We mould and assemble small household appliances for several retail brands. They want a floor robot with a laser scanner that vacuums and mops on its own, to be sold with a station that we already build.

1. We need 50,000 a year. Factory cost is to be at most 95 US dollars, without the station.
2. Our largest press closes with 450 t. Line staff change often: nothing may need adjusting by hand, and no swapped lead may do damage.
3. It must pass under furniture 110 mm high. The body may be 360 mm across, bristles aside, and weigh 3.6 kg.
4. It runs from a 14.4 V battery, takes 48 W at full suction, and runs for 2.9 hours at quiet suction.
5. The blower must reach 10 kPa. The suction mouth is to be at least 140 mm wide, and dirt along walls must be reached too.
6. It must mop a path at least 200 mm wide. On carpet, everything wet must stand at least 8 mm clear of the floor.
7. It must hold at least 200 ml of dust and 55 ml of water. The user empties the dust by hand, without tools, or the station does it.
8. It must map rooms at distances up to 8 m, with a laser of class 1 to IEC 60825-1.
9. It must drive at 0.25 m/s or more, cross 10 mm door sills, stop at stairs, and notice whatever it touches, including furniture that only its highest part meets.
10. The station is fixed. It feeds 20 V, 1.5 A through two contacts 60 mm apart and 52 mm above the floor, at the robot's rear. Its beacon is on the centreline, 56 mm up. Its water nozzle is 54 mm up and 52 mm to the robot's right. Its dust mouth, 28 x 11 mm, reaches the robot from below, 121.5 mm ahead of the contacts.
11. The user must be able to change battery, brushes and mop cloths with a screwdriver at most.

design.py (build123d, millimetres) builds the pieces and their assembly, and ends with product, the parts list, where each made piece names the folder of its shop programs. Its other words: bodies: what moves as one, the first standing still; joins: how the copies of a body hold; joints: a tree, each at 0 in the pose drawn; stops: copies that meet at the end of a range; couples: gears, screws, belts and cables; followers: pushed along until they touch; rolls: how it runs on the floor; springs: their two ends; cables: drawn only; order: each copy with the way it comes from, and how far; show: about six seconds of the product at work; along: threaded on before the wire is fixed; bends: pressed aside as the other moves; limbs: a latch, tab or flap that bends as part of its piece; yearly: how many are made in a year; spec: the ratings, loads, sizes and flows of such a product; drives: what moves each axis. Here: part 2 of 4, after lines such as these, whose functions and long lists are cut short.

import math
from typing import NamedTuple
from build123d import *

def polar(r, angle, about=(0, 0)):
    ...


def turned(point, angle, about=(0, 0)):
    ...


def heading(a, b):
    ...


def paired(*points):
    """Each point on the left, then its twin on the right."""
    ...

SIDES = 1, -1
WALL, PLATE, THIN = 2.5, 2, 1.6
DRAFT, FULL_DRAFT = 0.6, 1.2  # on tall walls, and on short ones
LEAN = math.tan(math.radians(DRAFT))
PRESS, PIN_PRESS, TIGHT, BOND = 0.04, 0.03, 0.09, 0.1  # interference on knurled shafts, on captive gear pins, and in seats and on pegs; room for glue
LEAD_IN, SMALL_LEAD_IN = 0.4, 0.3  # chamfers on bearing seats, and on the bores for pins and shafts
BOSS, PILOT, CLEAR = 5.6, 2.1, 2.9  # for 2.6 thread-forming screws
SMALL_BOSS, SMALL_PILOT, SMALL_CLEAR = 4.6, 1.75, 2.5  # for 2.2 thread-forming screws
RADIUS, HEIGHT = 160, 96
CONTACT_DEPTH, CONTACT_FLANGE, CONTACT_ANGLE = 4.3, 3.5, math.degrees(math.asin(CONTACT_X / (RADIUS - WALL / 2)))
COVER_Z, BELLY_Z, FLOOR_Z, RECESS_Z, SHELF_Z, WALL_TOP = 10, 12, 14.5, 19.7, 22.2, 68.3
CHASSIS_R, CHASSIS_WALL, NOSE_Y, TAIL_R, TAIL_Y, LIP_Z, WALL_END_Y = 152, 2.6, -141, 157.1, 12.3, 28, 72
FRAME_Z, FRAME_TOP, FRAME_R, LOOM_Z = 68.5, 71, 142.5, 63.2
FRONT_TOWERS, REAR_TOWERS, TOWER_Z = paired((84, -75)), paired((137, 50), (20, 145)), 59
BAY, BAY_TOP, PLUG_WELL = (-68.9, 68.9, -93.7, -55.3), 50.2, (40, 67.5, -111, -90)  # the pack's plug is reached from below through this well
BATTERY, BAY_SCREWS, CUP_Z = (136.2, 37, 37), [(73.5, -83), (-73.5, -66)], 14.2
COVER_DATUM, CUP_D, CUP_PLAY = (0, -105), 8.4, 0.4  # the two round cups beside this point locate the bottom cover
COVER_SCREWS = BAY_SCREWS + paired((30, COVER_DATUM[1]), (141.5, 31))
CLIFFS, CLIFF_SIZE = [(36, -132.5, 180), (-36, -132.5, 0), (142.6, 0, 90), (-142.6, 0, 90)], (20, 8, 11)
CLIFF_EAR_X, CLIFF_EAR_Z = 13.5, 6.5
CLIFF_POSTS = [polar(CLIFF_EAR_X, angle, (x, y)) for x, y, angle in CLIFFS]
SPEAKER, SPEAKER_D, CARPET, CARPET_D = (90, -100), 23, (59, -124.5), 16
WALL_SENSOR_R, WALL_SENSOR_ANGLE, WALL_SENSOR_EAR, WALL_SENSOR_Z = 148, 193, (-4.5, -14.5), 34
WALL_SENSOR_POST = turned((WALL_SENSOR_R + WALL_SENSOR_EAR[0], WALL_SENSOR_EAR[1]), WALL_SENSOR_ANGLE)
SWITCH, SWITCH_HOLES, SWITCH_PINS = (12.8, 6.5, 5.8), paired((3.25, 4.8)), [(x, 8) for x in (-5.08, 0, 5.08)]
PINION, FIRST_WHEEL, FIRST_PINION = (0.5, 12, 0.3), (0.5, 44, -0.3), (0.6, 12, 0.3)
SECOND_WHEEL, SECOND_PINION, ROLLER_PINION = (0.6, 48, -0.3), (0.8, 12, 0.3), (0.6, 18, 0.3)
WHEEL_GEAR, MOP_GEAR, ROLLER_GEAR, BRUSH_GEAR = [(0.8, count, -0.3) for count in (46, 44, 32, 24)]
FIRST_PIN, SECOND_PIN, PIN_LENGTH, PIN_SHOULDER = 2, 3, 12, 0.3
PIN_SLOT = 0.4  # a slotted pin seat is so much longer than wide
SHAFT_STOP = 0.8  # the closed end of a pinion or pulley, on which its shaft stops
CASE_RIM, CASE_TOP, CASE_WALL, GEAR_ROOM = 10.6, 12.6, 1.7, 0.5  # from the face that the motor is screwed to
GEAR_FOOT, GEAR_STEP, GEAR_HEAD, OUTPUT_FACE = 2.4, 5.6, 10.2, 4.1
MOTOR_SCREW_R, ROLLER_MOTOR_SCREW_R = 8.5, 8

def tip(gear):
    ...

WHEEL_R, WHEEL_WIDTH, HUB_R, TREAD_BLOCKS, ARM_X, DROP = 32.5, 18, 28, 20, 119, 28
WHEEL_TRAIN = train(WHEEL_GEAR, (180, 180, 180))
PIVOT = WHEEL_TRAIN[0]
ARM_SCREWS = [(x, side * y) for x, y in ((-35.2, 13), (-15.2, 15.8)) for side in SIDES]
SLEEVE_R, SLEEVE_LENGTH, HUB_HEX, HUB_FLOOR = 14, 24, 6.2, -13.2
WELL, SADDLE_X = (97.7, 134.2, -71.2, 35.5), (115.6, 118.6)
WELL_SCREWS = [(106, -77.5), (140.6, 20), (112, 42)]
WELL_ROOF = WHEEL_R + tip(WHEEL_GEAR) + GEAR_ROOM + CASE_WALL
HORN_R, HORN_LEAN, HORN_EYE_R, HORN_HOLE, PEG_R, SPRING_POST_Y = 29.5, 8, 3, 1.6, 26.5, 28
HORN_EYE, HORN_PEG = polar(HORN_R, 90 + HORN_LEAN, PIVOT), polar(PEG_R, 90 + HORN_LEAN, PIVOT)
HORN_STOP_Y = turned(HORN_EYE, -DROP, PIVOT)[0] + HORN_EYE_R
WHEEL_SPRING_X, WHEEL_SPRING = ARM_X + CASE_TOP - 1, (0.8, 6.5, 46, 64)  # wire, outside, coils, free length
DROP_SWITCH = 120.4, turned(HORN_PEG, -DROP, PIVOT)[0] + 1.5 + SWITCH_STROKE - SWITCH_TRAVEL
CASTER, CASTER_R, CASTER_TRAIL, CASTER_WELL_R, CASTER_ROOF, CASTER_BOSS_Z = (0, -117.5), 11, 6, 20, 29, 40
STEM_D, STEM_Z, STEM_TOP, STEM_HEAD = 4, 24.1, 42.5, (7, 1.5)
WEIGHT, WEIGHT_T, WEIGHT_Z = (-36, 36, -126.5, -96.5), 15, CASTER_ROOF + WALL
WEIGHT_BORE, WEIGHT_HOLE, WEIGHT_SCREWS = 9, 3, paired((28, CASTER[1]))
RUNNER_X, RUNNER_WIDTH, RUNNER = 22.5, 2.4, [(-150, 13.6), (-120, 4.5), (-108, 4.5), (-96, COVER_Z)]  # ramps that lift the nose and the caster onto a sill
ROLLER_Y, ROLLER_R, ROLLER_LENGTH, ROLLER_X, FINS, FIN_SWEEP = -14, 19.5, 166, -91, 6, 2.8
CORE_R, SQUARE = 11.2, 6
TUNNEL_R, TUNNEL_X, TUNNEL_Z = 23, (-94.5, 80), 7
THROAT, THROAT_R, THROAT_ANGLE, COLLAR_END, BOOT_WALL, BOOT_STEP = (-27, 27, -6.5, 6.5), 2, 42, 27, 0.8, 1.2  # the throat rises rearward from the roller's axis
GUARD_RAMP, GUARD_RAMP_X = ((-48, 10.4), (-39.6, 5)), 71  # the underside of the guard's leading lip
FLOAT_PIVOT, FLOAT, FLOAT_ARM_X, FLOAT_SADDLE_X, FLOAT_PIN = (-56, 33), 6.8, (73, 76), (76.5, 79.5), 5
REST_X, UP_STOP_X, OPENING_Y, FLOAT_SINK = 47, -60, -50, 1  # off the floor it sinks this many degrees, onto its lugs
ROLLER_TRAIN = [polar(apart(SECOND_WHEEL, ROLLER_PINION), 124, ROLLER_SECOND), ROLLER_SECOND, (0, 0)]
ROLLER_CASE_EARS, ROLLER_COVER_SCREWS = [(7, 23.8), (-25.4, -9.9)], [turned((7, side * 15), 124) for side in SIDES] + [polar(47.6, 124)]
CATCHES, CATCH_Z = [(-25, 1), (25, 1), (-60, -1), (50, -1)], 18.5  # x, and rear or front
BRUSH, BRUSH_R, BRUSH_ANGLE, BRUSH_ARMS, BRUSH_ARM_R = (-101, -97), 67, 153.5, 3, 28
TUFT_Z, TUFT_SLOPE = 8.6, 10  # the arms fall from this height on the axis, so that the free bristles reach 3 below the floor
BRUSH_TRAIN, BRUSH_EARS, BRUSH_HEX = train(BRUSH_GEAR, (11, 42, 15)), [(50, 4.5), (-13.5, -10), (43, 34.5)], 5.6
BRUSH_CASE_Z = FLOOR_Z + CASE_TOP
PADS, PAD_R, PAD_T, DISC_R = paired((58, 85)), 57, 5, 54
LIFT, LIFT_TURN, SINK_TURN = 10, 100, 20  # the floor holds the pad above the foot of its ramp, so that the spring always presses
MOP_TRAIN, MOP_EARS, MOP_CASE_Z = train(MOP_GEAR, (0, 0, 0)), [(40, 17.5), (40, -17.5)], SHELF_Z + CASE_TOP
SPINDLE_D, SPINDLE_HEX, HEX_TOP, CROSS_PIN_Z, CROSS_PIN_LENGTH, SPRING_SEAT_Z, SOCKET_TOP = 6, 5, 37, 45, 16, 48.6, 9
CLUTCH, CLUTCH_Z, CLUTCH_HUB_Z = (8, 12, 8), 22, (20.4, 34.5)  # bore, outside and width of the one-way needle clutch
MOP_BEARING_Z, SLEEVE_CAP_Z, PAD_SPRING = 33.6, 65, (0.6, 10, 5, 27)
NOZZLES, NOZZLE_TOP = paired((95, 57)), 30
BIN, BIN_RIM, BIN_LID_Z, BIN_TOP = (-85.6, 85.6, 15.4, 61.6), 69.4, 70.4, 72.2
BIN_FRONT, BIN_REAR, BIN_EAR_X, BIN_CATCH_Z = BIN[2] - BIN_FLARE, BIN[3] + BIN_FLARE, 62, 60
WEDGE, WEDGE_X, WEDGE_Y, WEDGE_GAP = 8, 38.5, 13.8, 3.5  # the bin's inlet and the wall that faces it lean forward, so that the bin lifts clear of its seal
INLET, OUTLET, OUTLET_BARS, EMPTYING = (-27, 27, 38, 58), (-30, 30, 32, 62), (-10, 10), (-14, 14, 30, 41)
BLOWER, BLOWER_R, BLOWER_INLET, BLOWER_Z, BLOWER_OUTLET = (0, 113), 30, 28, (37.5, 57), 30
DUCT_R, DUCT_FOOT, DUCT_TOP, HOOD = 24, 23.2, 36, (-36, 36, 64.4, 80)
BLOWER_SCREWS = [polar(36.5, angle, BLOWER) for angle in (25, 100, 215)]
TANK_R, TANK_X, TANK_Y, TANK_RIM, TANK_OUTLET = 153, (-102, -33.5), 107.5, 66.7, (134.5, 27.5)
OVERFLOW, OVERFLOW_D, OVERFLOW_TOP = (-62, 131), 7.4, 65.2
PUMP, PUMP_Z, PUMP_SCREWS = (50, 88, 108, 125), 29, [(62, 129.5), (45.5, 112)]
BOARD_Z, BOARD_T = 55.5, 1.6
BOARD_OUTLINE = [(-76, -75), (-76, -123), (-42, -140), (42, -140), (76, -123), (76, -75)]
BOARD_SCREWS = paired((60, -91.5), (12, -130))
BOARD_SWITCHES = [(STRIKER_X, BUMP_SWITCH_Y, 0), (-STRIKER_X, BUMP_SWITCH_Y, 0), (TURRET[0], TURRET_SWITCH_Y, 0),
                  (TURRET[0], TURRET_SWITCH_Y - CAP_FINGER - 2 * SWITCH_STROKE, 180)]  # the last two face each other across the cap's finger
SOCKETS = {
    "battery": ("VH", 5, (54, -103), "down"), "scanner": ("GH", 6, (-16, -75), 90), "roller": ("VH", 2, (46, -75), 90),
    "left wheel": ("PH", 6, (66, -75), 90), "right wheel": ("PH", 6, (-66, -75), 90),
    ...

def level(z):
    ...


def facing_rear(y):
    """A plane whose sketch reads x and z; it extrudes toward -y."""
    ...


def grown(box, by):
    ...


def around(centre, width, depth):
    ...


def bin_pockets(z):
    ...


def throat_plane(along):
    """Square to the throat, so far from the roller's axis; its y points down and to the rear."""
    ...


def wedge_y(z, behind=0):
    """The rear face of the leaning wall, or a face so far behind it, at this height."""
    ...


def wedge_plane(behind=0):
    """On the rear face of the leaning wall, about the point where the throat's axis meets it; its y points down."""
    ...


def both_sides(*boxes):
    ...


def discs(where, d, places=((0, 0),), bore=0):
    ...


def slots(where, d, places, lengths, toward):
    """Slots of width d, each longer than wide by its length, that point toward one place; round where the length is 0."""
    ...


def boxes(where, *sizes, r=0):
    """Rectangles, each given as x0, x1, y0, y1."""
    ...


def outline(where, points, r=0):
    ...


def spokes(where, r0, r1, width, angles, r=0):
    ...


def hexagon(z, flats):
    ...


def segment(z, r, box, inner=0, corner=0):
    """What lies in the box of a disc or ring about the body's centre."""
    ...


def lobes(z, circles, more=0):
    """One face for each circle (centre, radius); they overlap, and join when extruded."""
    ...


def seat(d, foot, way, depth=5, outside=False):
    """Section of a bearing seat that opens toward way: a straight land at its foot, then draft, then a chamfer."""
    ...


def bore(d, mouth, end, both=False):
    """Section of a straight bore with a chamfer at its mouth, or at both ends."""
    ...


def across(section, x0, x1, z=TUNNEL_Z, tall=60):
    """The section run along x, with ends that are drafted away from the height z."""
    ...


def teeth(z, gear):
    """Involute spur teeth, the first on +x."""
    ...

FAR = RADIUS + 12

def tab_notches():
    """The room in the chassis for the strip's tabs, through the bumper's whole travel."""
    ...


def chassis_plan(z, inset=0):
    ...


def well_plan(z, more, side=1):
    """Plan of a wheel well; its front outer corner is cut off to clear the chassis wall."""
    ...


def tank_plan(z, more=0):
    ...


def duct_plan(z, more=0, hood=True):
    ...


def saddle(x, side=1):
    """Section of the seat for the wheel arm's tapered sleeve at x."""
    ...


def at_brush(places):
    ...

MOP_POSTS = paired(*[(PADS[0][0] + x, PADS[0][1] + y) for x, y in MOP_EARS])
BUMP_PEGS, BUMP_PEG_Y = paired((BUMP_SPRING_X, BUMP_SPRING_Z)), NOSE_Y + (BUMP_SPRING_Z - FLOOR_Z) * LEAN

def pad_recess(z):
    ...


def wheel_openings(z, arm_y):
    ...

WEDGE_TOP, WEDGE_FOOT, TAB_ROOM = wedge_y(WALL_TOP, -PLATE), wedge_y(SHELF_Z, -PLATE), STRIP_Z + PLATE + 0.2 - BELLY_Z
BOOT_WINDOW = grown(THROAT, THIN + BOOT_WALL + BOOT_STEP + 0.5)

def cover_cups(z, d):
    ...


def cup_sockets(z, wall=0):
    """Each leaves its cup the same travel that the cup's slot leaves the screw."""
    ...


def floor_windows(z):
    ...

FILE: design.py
def make_chassis():
    tall, bay_x, bay_roof = WALL_TOP - FLOOR_Z, WELL[0] - WALL, BAY_TOP + WALL
    with BuildPart() as chassis:
        # Floor, the shelf above the pads, and the outer walls
        with BuildSketch(level(BELLY_Z)):
            add(chassis_plan(0))
            add(segment(0, TAIL_R, (-FAR, FAR, TAIL_Y, FAR)))
        extrude(amount=WALL)
        with BuildSketch(level(FLOOR_Z)):
            add(segment(0, TAIL_R - 1, (-FAR, FAR, WELL[3] + 0.3, FAR)))
            add(boxes(0, (-WELL[0] + 0.3, WELL[0] - 0.3, TAIL_Y - 1, 50)))
        extrude(amount=SHELF_Z - FLOOR_Z, taper=DRAFT)
        with BuildPart():
            extrude(discs(FLOOR_Z, 2 * TAIL_R, bore=2 * (TAIL_R - WALL)), LIP_Z - FLOOR_Z, taper=DRAFT)
            extrude(boxes(FLOOR_Z, (-FAR, FAR, TAIL_Y, FAR)), tall, taper=DRAFT, mode=Mode.INTERSECT)
        extrude(boxes(FLOOR_Z, *both_sides((CHASSIS_R - 2, TAIL_R - 1.5, TAIL_Y + 0.3, TAIL_Y + WALL))), LIP_Z - 1 - FLOOR_Z, taper=DRAFT)
        with BuildPart():
            extrude(chassis_plan(FLOOR_Z), tall, taper=DRAFT)
            extrude(chassis_plan(FLOOR_Z, CHASSIS_WALL), tall, taper=-DRAFT, mode=Mode.SUBTRACT)
            extrude(boxes(FLOOR_Z, (-FAR, FAR, -FAR, WALL_END_Y)), tall, taper=DRAFT, mode=Mode.INTERSECT)
        # Notches for the board, the front and wall sensors and the side brush's gears
        for notch, z in (((-50, 50, -146, -136), 52), ((-21, 21, -146, -136), 33), ((-153, -140, -46, -21), WALL_SENSOR_Z - 0.2)):
            extrude(boxes(z, notch, r=1), tall, taper=-DRAFT, mode=Mode.SUBTRACT)
        extrude(discs(FLOOR_Z, 2 * tip(BRUSH_GEAR) + 6, [BRUSH]), tall + 1, taper=-DRAFT, mode=Mode.SUBTRACT)
        extrude(discs(facing_rear(BUMP_PEG_Y + 1), 5.1, BUMP_PEGS), 6, taper=6)  # these grip the springs' first coils
        extrude(tab_notches(), TAB_ROOM, mode=Mode.SUBTRACT)
        # Wheel wells with their saddles
        for side in SIDES:
            extrude(well_plan(FLOOR_Z, WALL, side), WHEEL_R - FLOOR_Z, taper=DRAFT)
            extrude(outline(FLOOR_Z, [(side * x, y) for x, y in ((128, -72.8), (131.5, -72.8), (138, -60), (135.5, -60))]), WHEEL_R - FLOOR_Z - 0.3, taper=DRAFT)
            extrude(well_plan(FLOOR_Z, 0, side), WHEEL_R, taper=-DRAFT, mode=Mode.SUBTRACT)
        extrude(boxes(FLOOR_Z, *both_sides((*SADDLE_X, WELL[2] - 1, -41))), 11.7, taper=DRAFT)
        for side in SIDES:
            extrude(saddle(SADDLE_X[1] + 0.1, side), -side * 3.2, mode=Mode.SUBTRACT)
            extrude(saddle(WELL[0] + 0.1, side), -side * 3, mode=Mode.SUBTRACT)
        extrude(wheel_openings(BELLY_Z, -56), WALL, mode=Mode.SUBTRACT)
        # Roller opening, the recess for the pads, and the rib between them
        extrude(pad_recess(BELLY_Z), RECESS_Z - BELLY_Z, taper=DRAFT, mode=Mode.SUBTRACT)
        extrude(boxes(BELLY_Z, (-bay_x + 0.1, bay_x - 0.1, OPENING_Y, TAIL_Y - 2)), WALL, mode=Mode.SUBTRACT)
        extrude(boxes(RECESS_Z, (-bay_x, bay_x, TAIL_Y - 3, TAIL_Y), (-42, 42, TAIL_Y - 1, BIN[2] - 0.6), (-WEDGE_X, WEDGE_X, TAIL_Y, WEDGE_FOOT)), WALL, mode=Mode.SUBTRACT)
        extrude(boxes(RECESS_Z, (-bay_x - 1, bay_x + 1, 19, 21), r=0.5), BELLY_Z - RECESS_Z, taper=DRAFT)
        extrude(boxes(FLOOR_Z, *both_sides((BAY[1] - 2, bay_x + 1, OPENING_Y - 3, OPENING_Y))), 4, taper=DRAFT)
        extrude(boxes(FLOOR_Z, *both_sides((*FLOAT_SADDLE_X, FLOAT_PIVOT[0] - 5.5, FLOAT_PIVOT[0] + 5.5))), FLOAT_PIVOT[1] + 2.6 - FLOOR_Z, taper=DRAFT)
        with BuildSketch(Plane.YZ):
            with Locations((FLOAT_PIVOT[0], FLOAT_PIVOT[1] + 2)):
                SlotCenterToCenter(4, FLOAT_PIN + 0.3, rotation=90)
        extrude(amount=FLOAT_SADDLE_X[1] + 1, both=True, mode=Mode.SUBTRACT)
        # Bin well, open for the duct, with a leaning wall for the throat's boot, and ribs that carry the looms
        with BuildSketch(level(SHELF_Z)):
            add(boxes(0, grown(BIN, 2.9), r=6.9))
            add(boxes(0, grown(BIN, 0.5), r=4.5), mode=Mode.SUBTRACT)
            add(boxes(0, (-REST_X - 5, REST_X + 5, 0, 30), (HOOD[0] - 1.5, HOOD[1] + 1.5, 30, 80)), mode=Mode.SUBTRACT)
        extrude(amount=WALL_TOP - SHELF_Z, taper=DRAFT)
        extrude(bin_pockets(BIN_CATCH_Z - 6), tall, taper=-DRAFT, mode=Mode.SUBTRACT)
        with BuildPart():
            add(across(outline(Plane.YZ, [(WEDGE_FOOT, SHELF_Z), (wedge_y(SHELF_Z), SHELF_Z), (WEDGE_Y, WALL_TOP), (WEDGE_TOP, WALL_TOP)]), -WEDGE_X, WEDGE_X, SHELF_Z))
            extrude(boxes(throat_plane(0), BOOT_WINDOW), 60, mode=Mode.SUBTRACT)
        for end, top in (bay_x - 0.1, LOOM_Z), (bay_x + 1, WHEEL_R - 0.3):
            extrude(boxes(SHELF_Z, *both_sides((BIN[1] + 1.5, end, 29, 31.2))), top - SHELF_Z, taper=DRAFT)
        extrude(boxes(RECESS_Z, grown(EMPTYING, 5), r=3), WALL, mode=Mode.SUBTRACT)
        # Battery bay, plug well, caster well and screw towers, all open from below
        for room in BAY, PLUG_WELL:
            extrude(boxes(FLOOR_Z, grown(room, WALL), r=4.2), bay_roof - FLOOR_Z, taper=DRAFT)
        extrude(cup_sockets(FLOOR_Z, 1.8), CUP_Z + PLATE - FLOOR_Z, taper=DRAFT)
        extrude(boxes(FLOOR_Z, *both_sides(around((WELL[1] + WALL, WELL[3]), 4, 4))), CUP_Z + PLATE - FLOOR_Z, taper=DRAFT)  # these tie the rear sockets to the wells' corners
        extrude(discs(FLOOR_Z, 2 * (CASTER_WELL_R + WALL), [CASTER]), CASTER_ROOF + WALL - FLOOR_Z, taper=DRAFT)
        extrude(discs(CASTER_ROOF + WALL, 8, [CASTER]), CASTER_BOSS_Z - CASTER_ROOF - WALL, taper=DRAFT)
        for places, z in ((FRONT_TOWERS, FLOOR_Z), (REAR_TOWERS, SHELF_Z)):
            extrude(discs(z, 10.6, places), TOWER_Z - z, taper=DRAFT)
            extrude(discs(z - WALL, 6.9, places), TOWER_Z - PLATE - z + WALL, taper=DRAFT, mode=Mode.SUBTRACT)
        extrude(discs(TOWER_Z - PLATE, CLEAR, FRONT_TOWERS + REAR_TOWERS), PLATE, mode=Mode.SUBTRACT)
        # Screw posts: places, foot, top
        posts = [(paired(*WELL_SCREWS[:2]), FLOOR_Z, WHEEL_R), (paired(WELL_SCREWS[2]), SHELF_Z, WHEEL_R), (at_brush(BRUSH_EARS), FLOOR_Z, BRUSH_CASE_Z - PLATE),
                 (MOP_POSTS, SHELF_Z, MOP_CASE_Z - PLATE), (BLOWER_SCREWS, SHELF_Z, BLOWER_Z[0]), (PUMP_SCREWS, SHELF_Z, PUMP_Z), ([WALL_SENSOR_POST], FLOOR_Z, WALL_SENSOR_Z),
                 (WEIGHT_SCREWS, FLOOR_Z, WEIGHT_Z)]
        extrude(discs(CUP_Z + PLATE, BOSS, COVER_SCREWS), 7, taper=DRAFT)
        for places, foot, top in posts:
            extrude(discs(foot, BOSS, places), top - foot, taper=DRAFT)
            extrude(discs(top, PILOT, places), max(foot - top - 1.2, -22), taper=DRAFT, mode=Mode.SUBTRACT)
        for room in BAY, PLUG_WELL:
            extrude(boxes(BELLY_Z, room, r=2), BAY_TOP - BELLY_Z, taper=DRAFT, mode=Mode.SUBTRACT)
        extrude(discs(BAY_TOP, 4.4, BOARD_SCREWS[:2]), -1.5)  # these close the pilot holes above the pack
        for places, foot, top, depth in ((BOARD_SCREWS[:2], bay_roof, BOARD_Z, 5.7), (BOARD_SCREWS[2:], CASTER_ROOF + WALL, BOARD_Z, 14), (CLIFF_POSTS, FLOOR_Z, FLOOR_Z + CLIFF_EAR_Z, 6)):
            extrude(discs(foot, SMALL_BOSS + 0.4, places), top - foot, taper=DRAFT)
            extrude(discs(top, SMALL_PILOT, places), -depth, taper=DRAFT, mode=Mode.SUBTRACT)
        extrude(cup_sockets(BELLY_Z), CUP_Z - BELLY_Z, mode=Mode.SUBTRACT)
        extrude(boxes(BELLY_Z, *[around((math.copysign(BAY[1] + 1, x), y), 6, 6.6) for x, y in BAY_SCREWS]), CUP_Z - BELLY_Z, mode=Mode.SUBTRACT)
        extrude(discs(CUP_Z, PILOT, COVER_SCREWS), 7.5, taper=DRAFT, mode=Mode.SUBTRACT)
        extrude(boxes(BAY_TOP, around(SOCKETS["battery"][2], 24, 13), r=2), WALL, mode=Mode.SUBTRACT)
        extrude(discs(BELLY_Z, 2 * CASTER_WELL_R, [CASTER]), CASTER_ROOF - BELLY_Z, taper=DRAFT, mode=Mode.SUBTRACT)
        extrude(discs(CASTER_ROOF, STEM_D + 0.1, [CASTER]), CASTER_BOSS_Z - CASTER_ROOF, taper=-DRAFT, mode=Mode.SUBTRACT)
        # Rims for the sensors and the speaker, and their windows in the floor
        with BuildSketch(level(FLOOR_Z)):
            with Locations(*[Location((x, y), angle) for x, y, angle in CLIFFS]):
                Rectangle(CLIFF_SIZE[0] + 3.2, CLIFF_SIZE[1] + 6.4)
                Rectangle(CLIFF_SIZE[0] + 0.3, CLIFF_SIZE[1] + 0.3, mode=Mode.SUBTRACT)
            for place, d in ((SPEAKER, SPEAKER_D), (CARPET, CARPET_D)):
                add(discs(0, d + 3.2, [place], bore=d + BOND))
        extrude(amount=2.8)
        extrude(floor_windows(BELLY_Z), WALL, mode=Mode.SUBTRACT)
        # Rims for tank and duct, ribs behind the contacts, drip nozzles, and holes for the mop drives and the tank's overflow
        with BuildSketch(level(SHELF_Z)):
            add(tank_plan(0, 1.5))
            add(segment(0, TAIL_R - 1, (TANK_X[0] - 1.5, TANK_X[1] + 1.5, 112, FAR), TANK_R))
            add(tank_plan(0, 0.15), mode=Mode.SUBTRACT)
            add(duct_plan(0, 1.5))
            add(duct_plan(0, 0.15), mode=Mode.SUBTRACT)
        extrude(amount=2.8)
        extrude(spokes(SHELF_Z, 149, RADIUS - CONTACT_DEPTH + 0.1, 2.4, [90 + side * CONTACT_ANGLE for side in SIDES]), TOWER_Z - 0.5 - SHELF_Z, taper=DRAFT)
        extrude(discs(SHELF_Z, 3.6, NOZZLES), NOZZLE_TOP - SHELF_Z, taper=2)
        extrude(discs(RECESS_Z, 1.6, NOZZLES), NOZZLE_TOP - RECESS_Z, taper=DRAFT, mode=Mode.SUBTRACT)
        extrude(discs(RECESS_Z, 15, PADS), WALL, mode=Mode.SUBTRACT)
        extrude(discs(RECESS_Z, OVERFLOW_D + 0.4, [OVERFLOW]), WALL, mode=Mode.SUBTRACT)
    return chassis.part


def make_bottom_cover():
    bay_x = WELL[0] - WALL
    with BuildPart() as cover:
        with BuildSketch(level(COVER_Z)):
            add(segment(0, CHASSIS_R, (-FAR, FAR, NOSE_Y, WELL[3] + WALL), corner=3))
        extrude(amount=PLATE)
        underside = cover.faces().sort_by(Axis.Z)[0]
        chamfer(underside.edges(), 2.5, 1, reference=underside)
        (tip_y, tip_z), (tail_y, _) = RUNNER[0], RUNNER[-1]
        runner = outline(Plane.YZ, [*RUNNER, (tail_y, BELLY_Z), (NOSE_Y - 0.3, BELLY_Z), (NOSE_Y - 0.4, tip_z + 1.4), (tip_y, tip_z + 1.4)])
        for side in SIDES:
            add(across(runner, side * RUNNER_X - RUNNER_WIDTH / 2, side * RUNNER_X + RUNNER_WIDTH / 2, BELLY_Z))
        extrude(boxes(COVER_Z, (-bay_x, bay_x, OPENING_Y, FAR), r=2), PLATE, mode=Mode.SUBTRACT)
        for opening in wheel_openings(COVER_Z, -48), floor_windows(COVER_Z), discs(COVER_Z, 2 * CASTER_WELL_R, [CASTER]):
            extrude(opening, PLATE, mode=Mode.SUBTRACT)
        extrude(cover_cups(BELLY_Z, CUP_D), CUP_Z - BELLY_Z)
        extrude(cover_cups(COVER_Z, 5.5), 2.4, mode=Mode.SUBTRACT)
        extrude(cover_cups(COVER_Z, CLEAR), CUP_Z - COVER_Z, mode=Mode.SUBTRACT)
    return cover.part


def make_counterweight():
    """It offsets the blower, the mop drives and the water, so that the caster stays loaded when the pads are lifted."""
    with BuildPart() as weight:
        extrude(boxes(0, WEIGHT), WEIGHT_T)
        extrude(discs(0, WEIGHT_BORE, [CASTER]), WEIGHT_T, mode=Mode.SUBTRACT)
        extrude(discs(0, WEIGHT_HOLE, WEIGHT_SCREWS), WEIGHT_T, mode=Mode.SUBTRACT)
    return weight.part


def make_battery_pad():
    with BuildPart() as pad:
        extrude(boxes(0, (-55, 55, -9, 9), r=3), 1.8)
    return pad.part


SWITCH_PEG_D, SWITCH_PEGS = 2, [turned((x + dx, y + dy), angle, (x, y)) for x, y, angle in BOARD_SWITCHES for dx, dy in SWITCH_HOLES]


def make_main_board():
    with BuildPart() as board:
        extrude(outline(0, BOARD_OUTLINE), BOARD_T)
        extrude(discs(0, SMALL_CLEAR, BOARD_SCREWS), BOARD_T, mode=Mode.SUBTRACT)
        extrude(discs(0, SWITCH_PEG_D, SWITCH_PEGS), BOARD_T, mode=Mode.SUBTRACT)
    return board.part


# Gears, shared by the wheels, the mops, the side brush and the roller
def pinion(gear, shaft, pocket=0):
    with BuildPart() as part:
        extrude(teeth(0, gear), OUTPUT_FACE)
        revolve(bore(shaft - PRESS, 0, OUTPUT_FACE - SHAFT_STOP), Axis.Z, mode=Mode.SUBTRACT)
        if pocket:
            extrude(discs(0, pocket, bore=shaft + 2.6), 2.4, mode=Mode.SUBTRACT)
    return part.part


def make_motor_pinion():
    return pinion(PINION, 2)


def make_roller_pinion():
    return pinion(ROLLER_PINION, 2.3, 7.4)


def cluster(wheel, small, pin):
    with BuildPart() as gear:
        extrude(teeth(GEAR_FOOT, wheel), GEAR_STEP - GEAR_FOOT)
        extrude(teeth(GEAR_STEP, small), GEAR_HEAD - GEAR_STEP)
        extrude(discs(GEAR_FOOT - 0.2, pin + 2.8), GEAR_HEAD - GEAR_FOOT + 0.4)
        extrude(discs(GEAR_FOOT, 2 * tip(wheel) - 5.5, bore=pin + 2.8), 1.5, mode=Mode.SUBTRACT)
        revolve(bore(pin + 0.12, GEAR_FOOT - 0.2, GEAR_HEAD + 0.2, both=True), Axis.Z, mode=Mode.SUBTRACT)
    return gear.part


def make_first_gear():
    return cluster(FIRST_WHEEL, FIRST_PINION, FIRST_PIN)


def make_second_gear():
    return cluster(SECOND_WHEEL, SECOND_PINION, SECOND_PIN)


def motor_screws(centres, r=MOTOR_SCREW_R):
    return [polar(r, heading(*centres[:2]) + 90 * side, centres[0]) for side in SIDES]


def gear_room(centres, output):
    """Circles that the gears and the motor's screw heads need."""
    three_stages = len(centres) == 4
    wheels = (FIRST_WHEEL, SECOND_WHEEL, output) if three_stages else (SECOND_WHEEL, output)
    screws = motor_screws(centres, MOTOR_SCREW_R if three_stages else ROLLER_MOTOR_SCREW_R)
    return [(centres[0], 6.2 if three_stages else 7), *[(c, 3.1) for c in screws], *[(c, tip(wheel) + GEAR_ROOM) for c, wheel in zip(centres[1:], wheels)]]


def pins(centres):
    return list(zip(centres[-2:0:-1], (SECOND_PIN, FIRST_PIN)))


def pin_seat(d, mouth, shoulder):
    return revolve(bore(d - PIN_PRESS, mouth, shoulder), Axis.Z, mode=Mode.PRIVATE)


def gear_case(centres, output, bosses=(), ears=(), ear_hole=CLEAR):
    """A tray that carries the motor on its back and the gears' pins in its floor."""
    room = gear_room(centres, output)
    with BuildPart() as case:
        extrude(lobes(0, room, CASE_WALL), CASE_RIM, taper=1)
        if bosses:
            extrude(discs(0, SMALL_BOSS, bosses), CASE_RIM, taper=1)
            extrude(discs(CASE_RIM, SMALL_PILOT, bosses), PLATE - CASE_RIM, taper=DRAFT, mode=Mode.SUBTRACT)
        for ear in ears:
            centre = min(room, key=lambda circle: math.dist(circle[0], ear) - circle[1])[0]
            with BuildSketch():
                SlotCenterPoint(((centre[0] + ear[0]) / 2, (centre[1] + ear[1]) / 2), ear, ear_hole + 3.4)
                add(discs(0, ear_hole, [ear]), mode=Mode.SUBTRACT)
            extrude(amount=PLATE)
        extrude(lobes(PLATE, room), CASE_RIM, taper=-1, mode=Mode.SUBTRACT)
        extrude(lobes(0, [(centres[0], 3.25), *[(c, 1.35) for c, _ in room[1:3]], *[(c, d / 2 - 0.4) for c, d in pins(centres)]]), PLATE, mode=Mode.SUBTRACT)
        for centre, d in pins(centres):
            add(pin_seat(d, PLATE, PIN_SHOULDER).moved(Pos(*centre)), mode=Mode.SUBTRACT)
    return case.part


def gear_cover(centres, output, screws=(), slot=0):
    """With a slot, the second gear's pin locates the cover, and the first gear's pin only keeps it from turning."""
    with BuildPart() as cover:
        extrude(lobes(CASE_RIM, gear_room(centres, output), CASE_WALL - 0.15), PLATE)
        if screws:
            extrude(discs(CASE_RIM, SMALL_BOSS + 0.4, screws), PLATE)
            extrude(discs(CASE_RIM, SMALL_CLEAR, screws), PLATE, mode=Mode.SUBTRACT)
        for centre, d in pins(centres):
            if slot and d == FIRST_PIN:
                extrude(slots(CASE_RIM, d - PIN_PRESS, [centre], [slot], centres[2]), PLATE, mode=Mode.SUBTRACT)
                extrude(slots(CASE_RIM, d - PIN_PRESS + 2 * SMALL_LEAD_IN, [centre], [slot], centres[2]), SMALL_LEAD_IN + 0.1, taper=45, mode=Mode.SUBTRACT)
            else:
                add(pin_seat(d, CASE_RIM, CASE_TOP - PIN_SHOULDER).moved(Pos(*centre)), mode=Mode.SUBTRACT)
        extrude(lobes(CASE_RIM, [(c, d / 2 - 0.4) for c, d in pins(centres)]), PLATE, mode=Mode.SUBTRACT)
    return cover.part


# Drive wheels
def make_wheel_arm():
    with BuildPart() as arm:
        add(gear_case(WHEEL_TRAIN, WHEEL_GEAR, bosses=ARM_SCREWS))
        with BuildSketch():
            add(discs(0, 2 * SLEEVE_R + 2.6, [PIVOT]))
            add(lobes(0, gear_room(WHEEL_TRAIN, WHEEL_GEAR), 0.5), mode=Mode.SUBTRACT)
        extrude(amount=PLATE)
        extrude(discs(0, 2 * SLEEVE_R, [PIVOT], bore=24.6), -SLEEVE_LENGTH, taper=DRAFT)  # the arm swings on this sleeve round its motor
        extrude(discs(0, 19.8), -5, taper=2)
        revolve(seat(16, 0, -1), Axis.Z, mode=Mode.SUBTRACT)  # seat for bearing 688
        extrude(discs(0, 13), PLATE, mode=Mode.SUBTRACT)
    return arm.part


def make_left_arm_cover():
    stop_edge = [turned((HORN_STOP_Y, y), DROP, PIVOT) for y in (3, turned(HORN_EYE, -DROP, PIVOT)[1])]
    with BuildPart() as cover:
        add(gear_cover(WHEEL_TRAIN, WHEEL_GEAR, ARM_SCREWS))
        # Horn for the spring; its rear edge is the lower stop, and its peg works the drop switch
        with BuildSketch(level(CASE_RIM)):
            add(outline(0, [*stop_edge, (HORN_EYE[0] - HORN_EYE_R + 0.05, HORN_EYE[1]), (PIVOT[0] - 6.5, 3)]))
            add(discs(0, 2 * HORN_EYE_R, [HORN_EYE]))
        extrude(amount=PLATE)
        extrude(discs(CASE_RIM, HORN_HOLE, [HORN_EYE]), PLATE, mode=Mode.SUBTRACT)
        extrude(discs(CASE_RIM, 3.1, [HORN_PEG]), -10, taper=DRAFT)
        extrude(discs(CASE_RIM, 4), -4, taper=DRAFT)  # journal for the wheel gear
        extrude(discs(CASE_TOP, 5, [PIVOT], bore=2), WELL[1] - ARM_X - CASE_TOP - 0.1)  # thrust pad
    return cover.part


def make_right_arm_cover():
    return mirror(make_left_arm_cover(), Plane.XZ)


def make_wheel_gear():
    top = GEAR_FOOT + OUTPUT_FACE
    with BuildPart() as gear:
        extrude(teeth(GEAR_FOOT, WHEEL_GEAR), OUTPUT_FACE)
        extrude(discs(top, 2 * tip(WHEEL_GEAR) - 7.5), -2.1, mode=Mode.SUBTRACT)
        extrude(discs(top - 2.1, 7.8), CASE_RIM - 0.2 - top + 2.1, taper=DRAFT)
        extrude(discs(GEAR_FOOT, 10.4), -GEAR_FOOT)
        revolve(seat(8, 0, -1, outside=True), Axis.Z)  # seat for bearing 688
        extrude(hexagon(-5, HUB_HEX), HUB_FLOOR + 5.2, taper=DRAFT)
        extrude(discs(CASE_RIM, 4.25), -14, taper=DRAFT, mode=Mode.SUBTRACT)
        extrude(discs(CASE_RIM - 0.2, 4.25 + 2 * LEAD_IN), -LEAD_IN - 0.1, taper=45, mode=Mode.SUBTRACT)
        extrude(discs(HUB_FLOOR, PILOT), 10, taper=DRAFT, mode=Mode.SUBTRACT)
    return gear.part


HUB_FACE, HUB_BACK = -1, -1 - WHEEL_WIDTH


def rim_section():
    web = HUB_FLOOR - PLATE
    return [(HUB_R - (HUB_FACE - web) * LEAN, HUB_FACE), (HUB_R, web), (HUB_R - (web - HUB_BACK) * LEAN, HUB_BACK)]


def make_wheel_hub():
    web = HUB_FLOOR - PLATE
    with BuildPart() as hub:
        revolve(outline(Plane.XZ, [*rim_section(), (HUB_R - 1.8, HUB_BACK), (HUB_R - 2, web), (CLEAR / 2, web), (CLEAR / 2, HUB_FLOOR), (HUB_R - 2, HUB_FLOOR), (HUB_R - 1.8, HUB_FACE)]), Axis.Z)
        extrude(discs(HUB_FLOOR, 10.5), -5 - HUB_FLOOR, taper=DRAFT)
        extrude(discs(HUB_FLOOR, 25, bore=21.6), HUB_FACE - 0.5 - HUB_FLOOR, taper=DRAFT)  # labyrinth against hair
        extrude(spokes(HUB_FLOOR, 12, HUB_R - 1, 1.4, range(0, 360, 60)), 8, taper=DRAFT)
        extrude(hexagon(-5, HUB_HEX + 0.06), HUB_FLOOR + 5, taper=DRAFT, mode=Mode.SUBTRACT)
        extrude(hexagon(-5, HUB_HEX + 2 * LEAD_IN), -LEAD_IN, taper=45, mode=Mode.SUBTRACT)
    return hub.part


def make_tyre():
    middle, pitch = (HUB_FACE + HUB_BACK) / 2, 360 / TREAD_BLOCKS
    with BuildPart() as tyre:
        with BuildSketch(Plane.XZ) as section:
            Polygon(*rim_section(), (WHEEL_R - 0.2, HUB_BACK), (WHEEL_R, middle), (WHEEL_R - 0.2, HUB_FACE), align=None)
            chamfer([v for v in section.vertices() if WHEEL_R - 1 < v.X < WHEEL_R - 0.1], 0.8)
        revolve(axis=Axis.Z)
        for way in SIDES:  # two staggered rows of blocks
            grooves = [pitch * (k + (way > 0) / 2) for k in range(TREAD_BLOCKS)]
            extrude(spokes(middle, WHEEL_R - 1.6, WHEEL_R + 2, 3.6, grooves, r=0.6), way * WHEEL_WIDTH / 2, taper=-1, mode=Mode.SUBTRACT)
    return tyre.part


def fender(x0, x1, r):
    return outline(level(WHEEL_R), [(x0, 0), (x1, 0), (x1 - r / 40, r), (x0 + r / 40, r)])

def make_left_wheel_housing():
    roof, axle = WELL_ROOF + PLATE, Axis((0, 0, WHEEL_R), (1, 0, 0))
    switch_x, switch_y = DROP_SWITCH
    with BuildPart() as housing:
        extrude(well_plan(WHEEL_R, PLATE), roof - WHEEL_R, taper=DRAFT)
        revolve(fender(WELL[0] - 1.6, ARM_X + 3.2, WHEEL_R + 3.2), axle, 180)
        for screw, angle in zip(WELL_SCREWS, (90, 180, -90)):
            with BuildSketch(level(WHEEL_R)):
                SlotCenterPoint(polar(2.5, angle, screw), screw, 7)
            extrude(amount=PLATE)
        extrude(discs(WHEEL_R, CLEAR, WELL_SCREWS), PLATE, mode=Mode.SUBTRACT)
        extrude(well_plan(WHEEL_R, 0.2), WELL_ROOF - WHEEL_R, taper=DRAFT, mode=Mode.SUBTRACT)
        revolve(fender(WELL[0] + 0.2, ARM_X + 1.3, WHEEL_R + 1.5), axle, 180, mode=Mode.SUBTRACT)
        extrude(boxes(WELL_ROOF, (*SADDLE_X, WELL[2] - 1, -37.5), r=0.6), WHEEL_R - WELL_ROOF, taper=DRAFT)
        extrude(saddle(SADDLE_X[1] + 0.1), -3.2, mode=Mode.SUBTRACT)
        extrude(saddle(WELL[0] + 0.1), -3, mode=Mode.SUBTRACT)
        # Slot for the horn, post for the spring, pegs for the drop switch
        horn_x = ARM_X + CASE_RIM
        extrude(boxes(WELL_ROOF, (horn_x - 0.6, horn_x + 2.5, -63, HORN_STOP_Y), (ARM_X + 0.2, horn_x, HORN_PEG[0] - 2.2, HORN_PEG[0] + 2.2)), PLATE, mode=Mode.SUBTRACT)
        extrude(discs(roof, 5.1, [(WHEEL_SPRING_X, SPRING_POST_Y)], bore=2), WALL_TOP - 0.4 - roof, taper=DRAFT)
        post_x, post_y = WHEEL_SPRING_X, SPRING_POST_Y
        extrude(boxes(roof, (post_x - 0.7, post_x + 0.7, post_y + 1.5, WELL[3] + 1.3), (post_x + 1.5, WELL[1] + 1.3, post_y - 0.7, post_y + 0.7)), 4, taper=DRAFT)
        extrude(discs(roof, 2 + TIGHT, [(switch_x + x, switch_y + y) for x, y in SWITCH_HOLES]), 3)
    return housing.part


def make_right_wheel_housing():
    return mirror(make_left_wheel_housing(), Plane.YZ)


# Caster
CHEEKS = both_sides((7.3, 9.6, -3, CASTER_TRAIL + 4.5))


def make_caster_fork():
    plate = CASTER_ROOF - 3.6
    with BuildPart() as fork:
        extrude(discs(plate, 2 * CASTER_WELL_R - 3), PLATE)
        extrude(discs(plate, 2 * CASTER_WELL_R - 3, bore=2 * CASTER_WELL_R - 6.6), -11, taper=DRAFT)
        extrude(boxes(plate, *CHEEKS, r=0.8), CASTER_R - 3.6 - plate, taper=DRAFT)
        extrude(discs(STEM_Z, 9), CASTER_ROOF - 0.8 - STEM_Z, taper=DRAFT)
        extrude(discs(STEM_Z, STEM_D - TIGHT), 5, mode=Mode.SUBTRACT)
        extrude(discs(Plane.YZ, 3 - TIGHT, [(CASTER_TRAIL, CASTER_R)]), 11, both=True, mode=Mode.SUBTRACT)
    return fork.part


def make_caster_wheel():
    with BuildPart() as wheel:
        with BuildSketch(Plane.XZ):
            with BuildLine():
                ThreePointArc((CASTER_R - 2, -6.6), (CASTER_R, 0), (CASTER_R - 2, 6.6))
                Polyline((CASTER_R - 2, 6.6), (7.2, 6.6), (7.6, 1), (3.4, 1), (3.2, 7), (1.66, 7), (1.58, 0), (1.66, -7), (3.2, -7), (3.4, -1), (7.6, -1), (7.2, -6.6), (CASTER_R - 2, -6.6))
            make_face()
        revolve(axis=Axis.Z)
    return wheel.part


STEM_GROOVE = 3.2, CASTER_BOSS_Z + 0.1, 0.65  # for E-clip DIN 6799 3.2


def make_caster_stem():
    with BuildPart() as stem:
        extrude(discs(STEM_Z, STEM_HEAD[0]), -STEM_HEAD[1])
        extrude(discs(STEM_Z, STEM_D), STEM_TOP - STEM_Z)
        chamfer(stem.edges().sort_by(Axis.Z)[-1], 0.3)
        extrude(discs(STEM_GROOVE[1], STEM_D + 1, bore=STEM_GROOVE[0]), STEM_GROOVE[2], mode=Mode.SUBTRACT)
    return stem.part


# Roller module
def tunnel(r):
    foot = r + (ROLLER_R - TUNNEL_Z) * LEAN
    with BuildSketch(Plane.YZ) as sketch:
        with BuildLine():
            ThreePointArc((ROLLER_Y + r, ROLLER_R), (ROLLER_Y, ROLLER_R + r), (ROLLER_Y - r, ROLLER_R))
            Polyline((ROLLER_Y - r, ROLLER_R), (ROLLER_Y - foot, TUNNEL_Z), (ROLLER_Y + foot, TUNNEL_Z), (ROLLER_Y + r, ROLLER_R))
        make_face()
    return sketch.sketch


ROLLER_LUGS = [(ROLLER_Y + y, ROLLER_R + z) for y, z in ROLLER_CASE_EARS]
FLOAT_ARM_Z, REST_Y = FLOAT_PIVOT[1] - 4, BIN[2] - 1.2
REST_Z = SHELF_Z + (REST_Y - FLOAT_PIVOT[0]) * math.sin(math.radians(FLOAT_SINK))


def make_roller_housing():
    x0, x1 = TUNNEL_X
    pivot_y, pivot_z = FLOAT_PIVOT
    with BuildPart() as housing:
        add(across(tunnel(TUNNEL_R), x0, x1 + 2))
        extrude(boxes(throat_plane(ROLLER_R), grown(THROAT, THIN), r=THROAT_R + THIN), COLLAR_END - ROLLER_R)  # collar for the boot
        extrude(boxes(TUNNEL_Z, *[around((x, ROLLER_Y + way * (TUNNEL_R - 0.1)), 8, 2.1) for x, way in CATCHES]), CATCH_Z - 0.1 - TUNNEL_Z, taper=DRAFT)
        # Arms with the pivot pins, and lugs that rest on the chassis
        extrude(boxes(FLOAT_ARM_Z, *both_sides((*FLOAT_ARM_X, pivot_y - 3.5, ROLLER_Y - 10))), 7.3, taper=DRAFT)
        extrude(boxes(TUNNEL_Z, *both_sides((FLOAT_ARM_X[0] - 0.2, FLOAT_ARM_X[1] + 0.2, ROLLER_Y - TUNNEL_R - 1.5, ROLLER_Y - 15))), FLOAT_ARM_Z - TUNNEL_Z, taper=DRAFT)
        for side in SIDES:
            extrude(discs(Plane.YZ.offset(side * (FLOAT_ARM_X[1] - 1)), FLOAT_PIN, [FLOAT_PIVOT]), side * (FLOAT_SADDLE_X[1] - FLOAT_ARM_X[1] + 1))
        extrude(boxes(REST_Z, *both_sides((REST_X - 3.5, REST_X + 3.5, ROLLER_Y + TUNNEL_R - 1.5, REST_Y))), PLATE)
        # Lugs for the gear case
        (top_y, top_z), (front_y, front_z) = ROLLER_LUGS
        extrude(boxes(top_z - 7, (x1 - 8, x1 + 1, top_y - 2.3, top_y + 2.3)), 9.2, taper=DRAFT)
        extrude(boxes(TUNNEL_Z, (x1 - 8, x1 + 1, front_y - 2.3, front_y + 3.5)), front_z + 2.3 - TUNNEL_Z, taper=DRAFT)
        extrude(boxes(0, (x1, FAR, -FAR, FAR)), HEIGHT, mode=Mode.SUBTRACT)
        extrude(discs(Plane.YZ.offset(x1), SMALL_PILOT, ROLLER_LUGS), -6.8, taper=DRAFT, mode=Mode.SUBTRACT)
        add(across(tunnel(TUNNEL_R - PLATE), x0 + PLATE, x1 - 1.8), mode=Mode.SUBTRACT)
        extrude(boxes(throat_plane(0), THROAT, r=THROAT_R), COLLAR_END, mode=Mode.SUBTRACT)
        # Slots for the gear case's boss and the end cap
        extrude(case_slot(), -2.5, mode=Mode.SUBTRACT)
        extrude(boxes(TUNNEL_Z, (x0 - 1, x0 + 2.6, ROLLER_Y - 5.3, ROLLER_Y + 5.3)), ROLLER_R + 5.05 - TUNNEL_Z, taper=DRAFT, mode=Mode.SUBTRACT)
    return housing.part


def case_slot():
    with BuildSketch(Plane.YZ.offset(TUNNEL_X[1])) as sketch:
        with Locations((ROLLER_Y, ROLLER_R - 10)):
            SlotCenterToCenter(20, 24.6, rotation=90)
    return sketch.sketch


def make_roller_gear_case():
    with BuildPart() as case:
        add(gear_case(ROLLER_TRAIN, ROLLER_GEAR, ROLLER_COVER_SCREWS, ROLLER_CASE_EARS, SMALL_CLEAR))
        extrude(discs(0, 24.4), -4.2, taper=DRAFT)
        revolve(seat(21, PLATE - 5, 1), Axis.Z, mode=Mode.SUBTRACT)  # seat for bearing 6801
        extrude(discs(-3, 17), -1.2, mode=Mode.SUBTRACT)
    return case.part


def make_roller_gear_cover():
    with BuildPart() as cover:
        add(gear_cover(ROLLER_TRAIN, ROLLER_GEAR, ROLLER_COVER_SCREWS))
        revolve(bore(4.1, CASE_RIM, CASE_TOP), Axis.Z, mode=Mode.SUBTRACT)
    return cover.part


def make_roller_gear():
    top = GEAR_FOOT + OUTPUT_FACE
    with BuildPart() as gear:
        extrude(teeth(GEAR_FOOT, ROLLER_GEAR), OUTPUT_FACE)
        extrude(discs(top, 2 * tip(ROLLER_GEAR) - 7.5), -2.1, mode=Mode.SUBTRACT)
        extrude(discs(top - 2.1, 4), CASE_TOP - 0.2 - top + 2.1, taper=DRAFT)
        extrude(discs(GEAR_FOOT, 14.4), PLATE - GEAR_FOOT)
        revolve(seat(12, PLATE, -1, 6, outside=True), Axis.Z)  # seat for bearing 6801
        extrude(boxes(-4, around((0, 0), SQUARE + 0.4, SQUARE + 0.4), r=0.6), 6, taper=DRAFT, mode=Mode.SUBTRACT)
    return gear.part


ROLLER_IDLE = ROLLER_X - TUNNEL_X[1]
ROLLER_DRIVEN = ROLLER_IDLE + ROLLER_LENGTH


def make_roller_core():
    with BuildPart() as core:
        extrude(discs(ROLLER_IDLE, 2 * CORE_R), ROLLER_LENGTH, taper=DRAFT)
        # The square is crowned, so that the roller swings out by its idle end
        loft([boxes(ROLLER_DRIVEN + z, around((0, 0), flats, flats), r=0.8) for z, flats in ((0, SQUARE + 0.2), (2.6, SQUARE + 0.14), (6.4, SQUARE - 1.6))], ruled=True)
        extrude(discs(ROLLER_IDLE, 18), ROLLER_LENGTH - PLATE, taper=DRAFT, mode=Mode.SUBTRACT)
        revolve(seat(19, ROLLER_IDLE + 5, -1), Axis.Z, mode=Mode.SUBTRACT)  # seat for bearing 6800
        extrude(discs(ROLLER_DRIVEN - PLATE, 2.6), 6.8, taper=DRAFT, mode=Mode.SUBTRACT)
    return core.part


FIN_STATIONS = (ROLLER_IDLE, FIN_SWEEP), ((ROLLER_IDLE + ROLLER_DRIVEN) / 2, -FIN_SWEEP), (ROLLER_DRIVEN, FIN_SWEEP)
FIN_ANGLES = [360 * (k + 0.5) / FINS for k in range(FINS)]


def make_roller_fins():
    """Rubber fins in a shallow V, which sweep toward the throat."""
    blade = (CORE_R - 2.6, -1.1), (ROLLER_R, -0.6), (ROLLER_R, 0.6), (CORE_R - 2.6, 1.1)
    with BuildPart() as fins:
        extrude(discs(ROLLER_IDLE, 2 * CORE_R + 2.4), ROLLER_LENGTH)
        for angle in FIN_ANGLES:
            loft([outline(z, [turned((x, y + aside), angle) for x, y in blade]) for z, aside in FIN_STATIONS], ruled=True)
        extrude(discs(ROLLER_IDLE, 2 * ROLLER_R - 0.1), ROLLER_LENGTH, mode=Mode.INTERSECT)
        extrude(discs(ROLLER_IDLE, 2 * CORE_R), ROLLER_LENGTH, taper=DRAFT, mode=Mode.SUBTRACT)
    return fins.part


def make_roller_end_cap():
    wall = TUNNEL_X[0] - TUNNEL_X[1]
    with BuildPart() as cap:
        extrude(boxes(wall, around((0, 0), 10, 10), r=1), 2.3)
        extrude(discs(wall + 2.3, 12.8), ROLLER_IDLE - wall - 2.3, taper=5)
        revolve(seat(10, ROLLER_IDLE, 1, outside=True), Axis.Z)  # seat for bearing 6800
        extrude(discs(wall, 6.6), 7, taper=DRAFT, mode=Mode.SUBTRACT)
    return cap.part


GUARD_Z, LIP_Y = TUNNEL_Z - PLATE, ROLLER_Y + 18
CATCH_WINDOWS = [around((x, ROLLER_Y + way * (TUNNEL_R + 0.1)), 8, 2) for x, way in CATCHES]


def make_roller_guard():
    x0, x1 = TUNNEL_X
    (nose_y, nose_z), (heel_y, _) = nose, heel = GUARD_RAMP
    with BuildPart() as guard:
        with BuildSketch(level(GUARD_Z)):
            add(boxes(0, (x0, x1 - 0.3, ROLLER_Y - 26.5, ROLLER_Y + 26.5), r=3))
            add(boxes(0, (ROLLER_X - 0.6, ROLLER_X + ROLLER_LENGTH + 0.6, ROLLER_Y - 16, ROLLER_Y + 16), *CATCH_WINDOWS), mode=Mode.SUBTRACT)
        extrude(amount=PLATE)
        # Skids, the rib for the lip, and a tongue under the end cap
        extrude(boxes(GUARD_Z, (x0 + 0.5, x0 + 2.1, heel_y + 1, LIP_Y + 1), (x1 - 2.6, x1 - 1, heel_y + 1, LIP_Y + 1), (x0 + 0.5, x1 - 1, LIP_Y, LIP_Y + 1.6)), -2, taper=3)
        extrude(boxes(TUNNEL_Z, (x0 + 0.3, x0 + 2.1, ROLLER_Y - 5, ROLLER_Y + 5)), ROLLER_R - 5.05 - TUNNEL_Z, taper=DRAFT)
        # The leading lip rises above the belly, and its slope runs on through the skids, so that a sill lifts the roller
        extrude(outline(Plane.YZ.offset(x0 + 3), [nose, heel, (heel_y, TUNNEL_Z), (nose_y, nose_z + PLATE)]), GUARD_RAMP_X - x0 - 3)
        extrude(outline(Plane.YZ, [nose, polar(20, heading(nose, heel), nose), (nose_y, -1)]), FAR, both=True, mode=Mode.SUBTRACT)
        # Hooks that slope both ways: the guard pulls off with about 30 N
        hook = [(1.1, TUNNEL_Z), (2.5, TUNNEL_Z), (2.25, CATCH_Z + 3), (1.3, CATCH_Z + 3), (0.2, CATCH_Z + 1), (0.2, CATCH_Z + 0.6), (0.97, CATCH_Z - 0.17)]
        for x, way in CATCHES:
            add(across(outline(Plane.YZ, [(ROLLER_Y + way * (TUNNEL_R + y), z) for y, z in hook]), x - 3.5, x + 3.5))
    return guard.part


def make_roller_lip():
    with BuildPart() as lip:
        extrude(boxes(0, (0, ROLLER_LENGTH, 0, GUARD_Z - 0.2), r=0.6), 1)
    return lip.part


SEAL_FOAM, THIN_FOAM = 4, 1.5  # each is drawn free, and squeezed by about a third


def gasket(window):
    with BuildPart() as part:
        extrude(boxes(0, grown(window, 5.1), r=5), SEAL_FOAM)
        extrude(boxes(0, window, r=3), SEAL_FOAM, mode=Mode.SUBTRACT)
    return part.part


BOOT_MOUTH, CUFF_FOOT, CUFF_GRIP = (-30, 30, -11.6, 11.6), TUNNEL_R + 0.3, 0.4  # the cuff is drawn free, this much inside the collar
FOLD, FOLD_FLANK, FOLD_CREST = 3, 1.4, 0.6  # height of the bellows fold above the collar, and its lengths along the throat


def boot_flange():
    """The leaning wall as the boot sees it, whose z runs along the throat."""
    return Plane(throat_plane(0).location.inverse() * wedge_plane().location)


def boot_sections(wall):
    """Its cuff, which is thicker inward, the bellows fold, and the sleeve."""
    cuff = -CUFF_GRIP * (1 - wall / BOOT_WALL)
    rise, fall = COLLAR_END + 0.5 - 2 * wall / 3, COLLAR_END + 0.5 + FOLD_FLANK + FOLD_CREST + wall / 2
    steps = (CUFF_FOOT, cuff), (rise, cuff), (rise + FOLD_FLANK, FOLD), (fall, FOLD), (fall + FOLD_FLANK, BOOT_STEP), (60, BOOT_STEP + 0.4)
    return [boxes(z, grown(THROAT, THIN + more + wall), r=THROAT_R + THIN + more + wall) for z, more in steps]


def make_throat_boot():
    """EPDM of 40 Shore A. Its cuff is stretched over the housing's collar and its flange is glued to the chassis; it folds as the roller floats, and the passage stays whole."""
    with BuildPart() as boot:
        loft(boot_sections(BOOT_WALL), ruled=True)
        split(bisect_by=boot_flange(), keep=Keep.BOTTOM)
        extrude(boxes(boot_flange(), grown(BOOT_MOUTH, 5.4), r=5), BOOT_WALL)
        loft(boot_sections(0), ruled=True, mode=Mode.SUBTRACT)
    return boot.part


def make_throat_gasket():
    """It stands still on the boot's flange, and the bin comes down on it."""
    return gasket(BOOT_MOUTH)


# Side brush
def make_brush_gear_case():
    return gear_case(BRUSH_TRAIN, BRUSH_GEAR, ears=BRUSH_EARS)


def make_brush_gear_cover():
    with BuildPart() as cover:
        add(gear_cover(BRUSH_TRAIN, BRUSH_GEAR, slot=PIN_SLOT))
        extrude(discs(CASE_TOP, 10.9), BRUSH_CASE_Z - BRUSH_HUB_TOP - 0.2 - CASE_TOP, taper=FULL_DRAFT)
        extrude(discs(CASE_RIM, 7.18), 8, taper=DRAFT, mode=Mode.SUBTRACT)
        extrude(discs(CASE_RIM, 7.18 + 2 * LEAD_IN), LEAD_IN + 0.1, taper=45, mode=Mode.SUBTRACT)
    return cover.part


BRUSH_HUB_R, BRUSH_HUB_TOP, BRUSH_HUB_Z, BRUSH_SCREW_Z, BRUSH_SOCKET_Z = 11, 10.6, 4, 6, 7.1


def make_brush_gear():
    foot = GEAR_HEAD - OUTPUT_FACE
    with BuildPart() as gear:
        extrude(teeth(foot, BRUSH_GEAR), OUTPUT_FACE)
        extrude(discs(foot, 2 * tip(BRUSH_GEAR) - 7.5), 2.1, mode=Mode.SUBTRACT)
        extrude(discs(GEAR_HEAD, 10), 0.3)
        extrude(discs(GEAR_HEAD, 7.05), BRUSH_CASE_Z - BRUSH_HUB_TOP - GEAR_HEAD, taper=DRAFT)
        extrude(hexagon(BRUSH_CASE_Z - BRUSH_HUB_TOP, BRUSH_HEX), BRUSH_HUB_TOP - BRUSH_SOCKET_Z, taper=DRAFT)
        extrude(discs(BRUSH_CASE_Z - BRUSH_SOCKET_Z, SMALL_PILOT), -7, taper=DRAFT, mode=Mode.SUBTRACT)
        extrude(discs(foot, 3), BRUSH_CASE_Z - BRUSH_SOCKET_Z - 7 - foot, taper=DRAFT, mode=Mode.SUBTRACT)
    return gear.part


TUFT_ROOT, ARM_ANGLES = (18, 2.4), [360 * k / BRUSH_ARMS for k in range(BRUSH_ARMS)]


def tuft_z(r):
    return TUFT_Z - r * math.tan(math.radians(TUFT_SLOPE))


def arm_plane(angle):
    return Plane(Rot(0, 0, angle) * Pos(0, 0, TUFT_Z) * Rot(0, TUFT_SLOPE, 0))


def bundle(angle):
    """Section of a tuft at its root."""
    arm = arm_plane(angle)
    return discs(Plane(arm.from_local_coords((TUFT_ROOT[0], 0, 0)), z_dir=arm.x_dir), TUFT_ROOT[1])


BRUSH_BOSS_R, BRUSH_RIM_Z = 5, COVER_Z - 0.6
BRUSH_LUG_Z, BRUSH_LUG_R, BRUSH_LUG_WIDTH, BRUSH_LUG_T = 5.1, 7.5, 3, 1.2


def make_brush_hub():
    """Rigid core of the side brush: it takes the hexagon and the sunk screw, and three lugs key the soft arms to it"""
    hole, end_r = SMALL_CLEAR / 2, BRUSH_BOSS_R - 0.1
    with BuildPart() as hub:
        revolve(outline(Plane.XZ, [(hole, BRUSH_SCREW_Z), (2.3, BRUSH_SCREW_Z), (2.4, BRUSH_HUB_Z), (end_r, BRUSH_HUB_Z), (BRUSH_BOSS_R, BRUSH_LUG_Z),
                                   (end_r, BRUSH_HUB_TOP), (hole, BRUSH_HUB_TOP)]), Axis.Z)
        extrude(spokes(BRUSH_LUG_Z, BRUSH_BOSS_R - 1, BRUSH_LUG_R, BRUSH_LUG_WIDTH, ARM_ANGLES, r=1), BRUSH_LUG_T, taper=FULL_DRAFT)
        extrude(hexagon(BRUSH_HUB_TOP, BRUSH_HEX + 0.06), BRUSH_SOCKET_Z - BRUSH_HUB_TOP, taper=DRAFT, mode=Mode.SUBTRACT)
        extrude(hexagon(BRUSH_HUB_TOP, BRUSH_HEX + 2 * SMALL_LEAD_IN), -SMALL_LEAD_IN, taper=45, mode=Mode.SUBTRACT)
    return hub.part


def make_side_brush():
    """A soft dome with three arms, moulded over the hub."""
    floor, inside = BRUSH_SOCKET_Z + 0.3, BRUSH_BOSS_R - 0.5
    with BuildPart() as brush:
        revolve(outline(Plane.XZ, [(inside, BRUSH_HUB_Z), (7.5, BRUSH_HUB_Z), (BRUSH_HUB_R, tuft_z(BRUSH_HUB_R)), (BRUSH_HUB_R - 0.2, BRUSH_RIM_Z),
                                   (9.2, BRUSH_RIM_Z), (9, floor), (inside, floor)]), Axis.Z)
        for angle in ARM_ANGLES:
            extrude(boxes(arm_plane(angle), (9.5, BRUSH_ARM_R, -2.6, 2.6), r=1), 2.1, both=True, taper=12)
            extrude(bundle(angle), BRUSH_ARM_R, mode=Mode.SUBTRACT)
        add(make_brush_hub(), mode=Mode.SUBTRACT)
    return brush.part


def make_bristle_tuft():
    apex, start, strands, spread = 12, BRUSH_ARM_R + 0.3, 11, 15
    droop = math.degrees(math.atan((tuft_z(start) - 0.7) / (BRUSH_R - start)))
    fan = Plane((start, 0, tuft_z(start)), x_dir=(1, 0, 0)).rotated((0, droop, 0))
    with BuildPart() as tuft:
        extrude(bundle(0), start + 2 - TUFT_ROOT[0])
        with BuildSketch(fan):
            with Locations((apex - start, 0)):
                with PolarLocations((BRUSH_R + start) / 2 - apex, strands, -spread / 2, spread, endpoint=True):
                    Rectangle(BRUSH_R - start, 1)
        extrude(amount=0.7, both=True)
    return tuft.part


# Mop drives
def make_mop_gear_case():
    shoulder, tower = MOP_CASE_Z - MOP_BEARING_Z - 5, MOP_CASE_Z - WALL_TOP
    with BuildPart() as case:
        add(gear_case(MOP_TRAIN, MOP_GEAR, ears=MOP_EARS))
        extrude(discs(0, 29.4), shoulder - THIN, taper=DRAFT)
        extrude(discs(shoulder - THIN, 24.2), tower - shoulder + THIN, taper=DRAFT)
        revolve(seat(26, shoulder, 1, PLATE - shoulder), Axis.Z, mode=Mode.SUBTRACT)  # seat for bearing 6803
        extrude(discs(shoulder, 21), tower + THIN - shoulder, taper=DRAFT, mode=Mode.SUBTRACT)
    return case.part


def make_mop_gear_cover():
    shoulder, lip = MOP_CASE_Z - CLUTCH_Z, MOP_CASE_Z - CLUTCH_HUB_Z[0]
    with BuildPart() as cover:
        add(gear_cover(MOP_TRAIN, MOP_GEAR))
        extrude(discs(CASE_RIM, 14.7), shoulder - CLUTCH[2] - CASE_RIM, taper=DRAFT)
        extrude(discs(CASE_TOP, 14.6), lip + 1 - CASE_TOP)
        revolve(bore(CLUTCH[1] - TIGHT, shoulder - CLUTCH[2], shoulder), Axis.Z, mode=Mode.SUBTRACT)  # seat for the needle clutch
        extrude(discs(shoulder, CLUTCH[0] + 0.08), lip - shoulder, mode=Mode.SUBTRACT)  # plain bore for the clutch hub, which stands on the lip
        extrude(discs(lip, SPINDLE_D + 0.4), 1, mode=Mode.SUBTRACT)
    return cover.part


def make_mop_clutch():
    with BuildPart() as cup:
        extrude(discs(0, CLUTCH[1], bore=CLUTCH[0]), CLUTCH[2])
    return cup.part


CLUTCH_HUB_D = CLUTCH[0] - 0.01


def make_clutch_hub(stock=0):
    """It turns with the spindle, which slides through it; the clutch lets it turn forward only."""
    foot, top = CLUTCH_HUB_Z
    with BuildPart() as hub:
        extrude(discs(foot, CLUTCH_HUB_D + 2 * stock), top - foot)
        chamfer(hub.edges().filter_by(GeomType.CIRCLE), SMALL_LEAD_IN + stock)
        extrude(hexagon(foot, SPINDLE_HEX + 0.1), top - foot, mode=Mode.SUBTRACT)
        extrude(discs(top, SPINDLE_HEX + 1.4), -0.7, taper=45, mode=Mode.SUBTRACT)
    return hub.part


LEAD, CAP_BORE, GUIDE_Z = LIFT * 360 / LIFT_TURN, 16.75, CLUTCH_HUB_Z[1] + 0.2
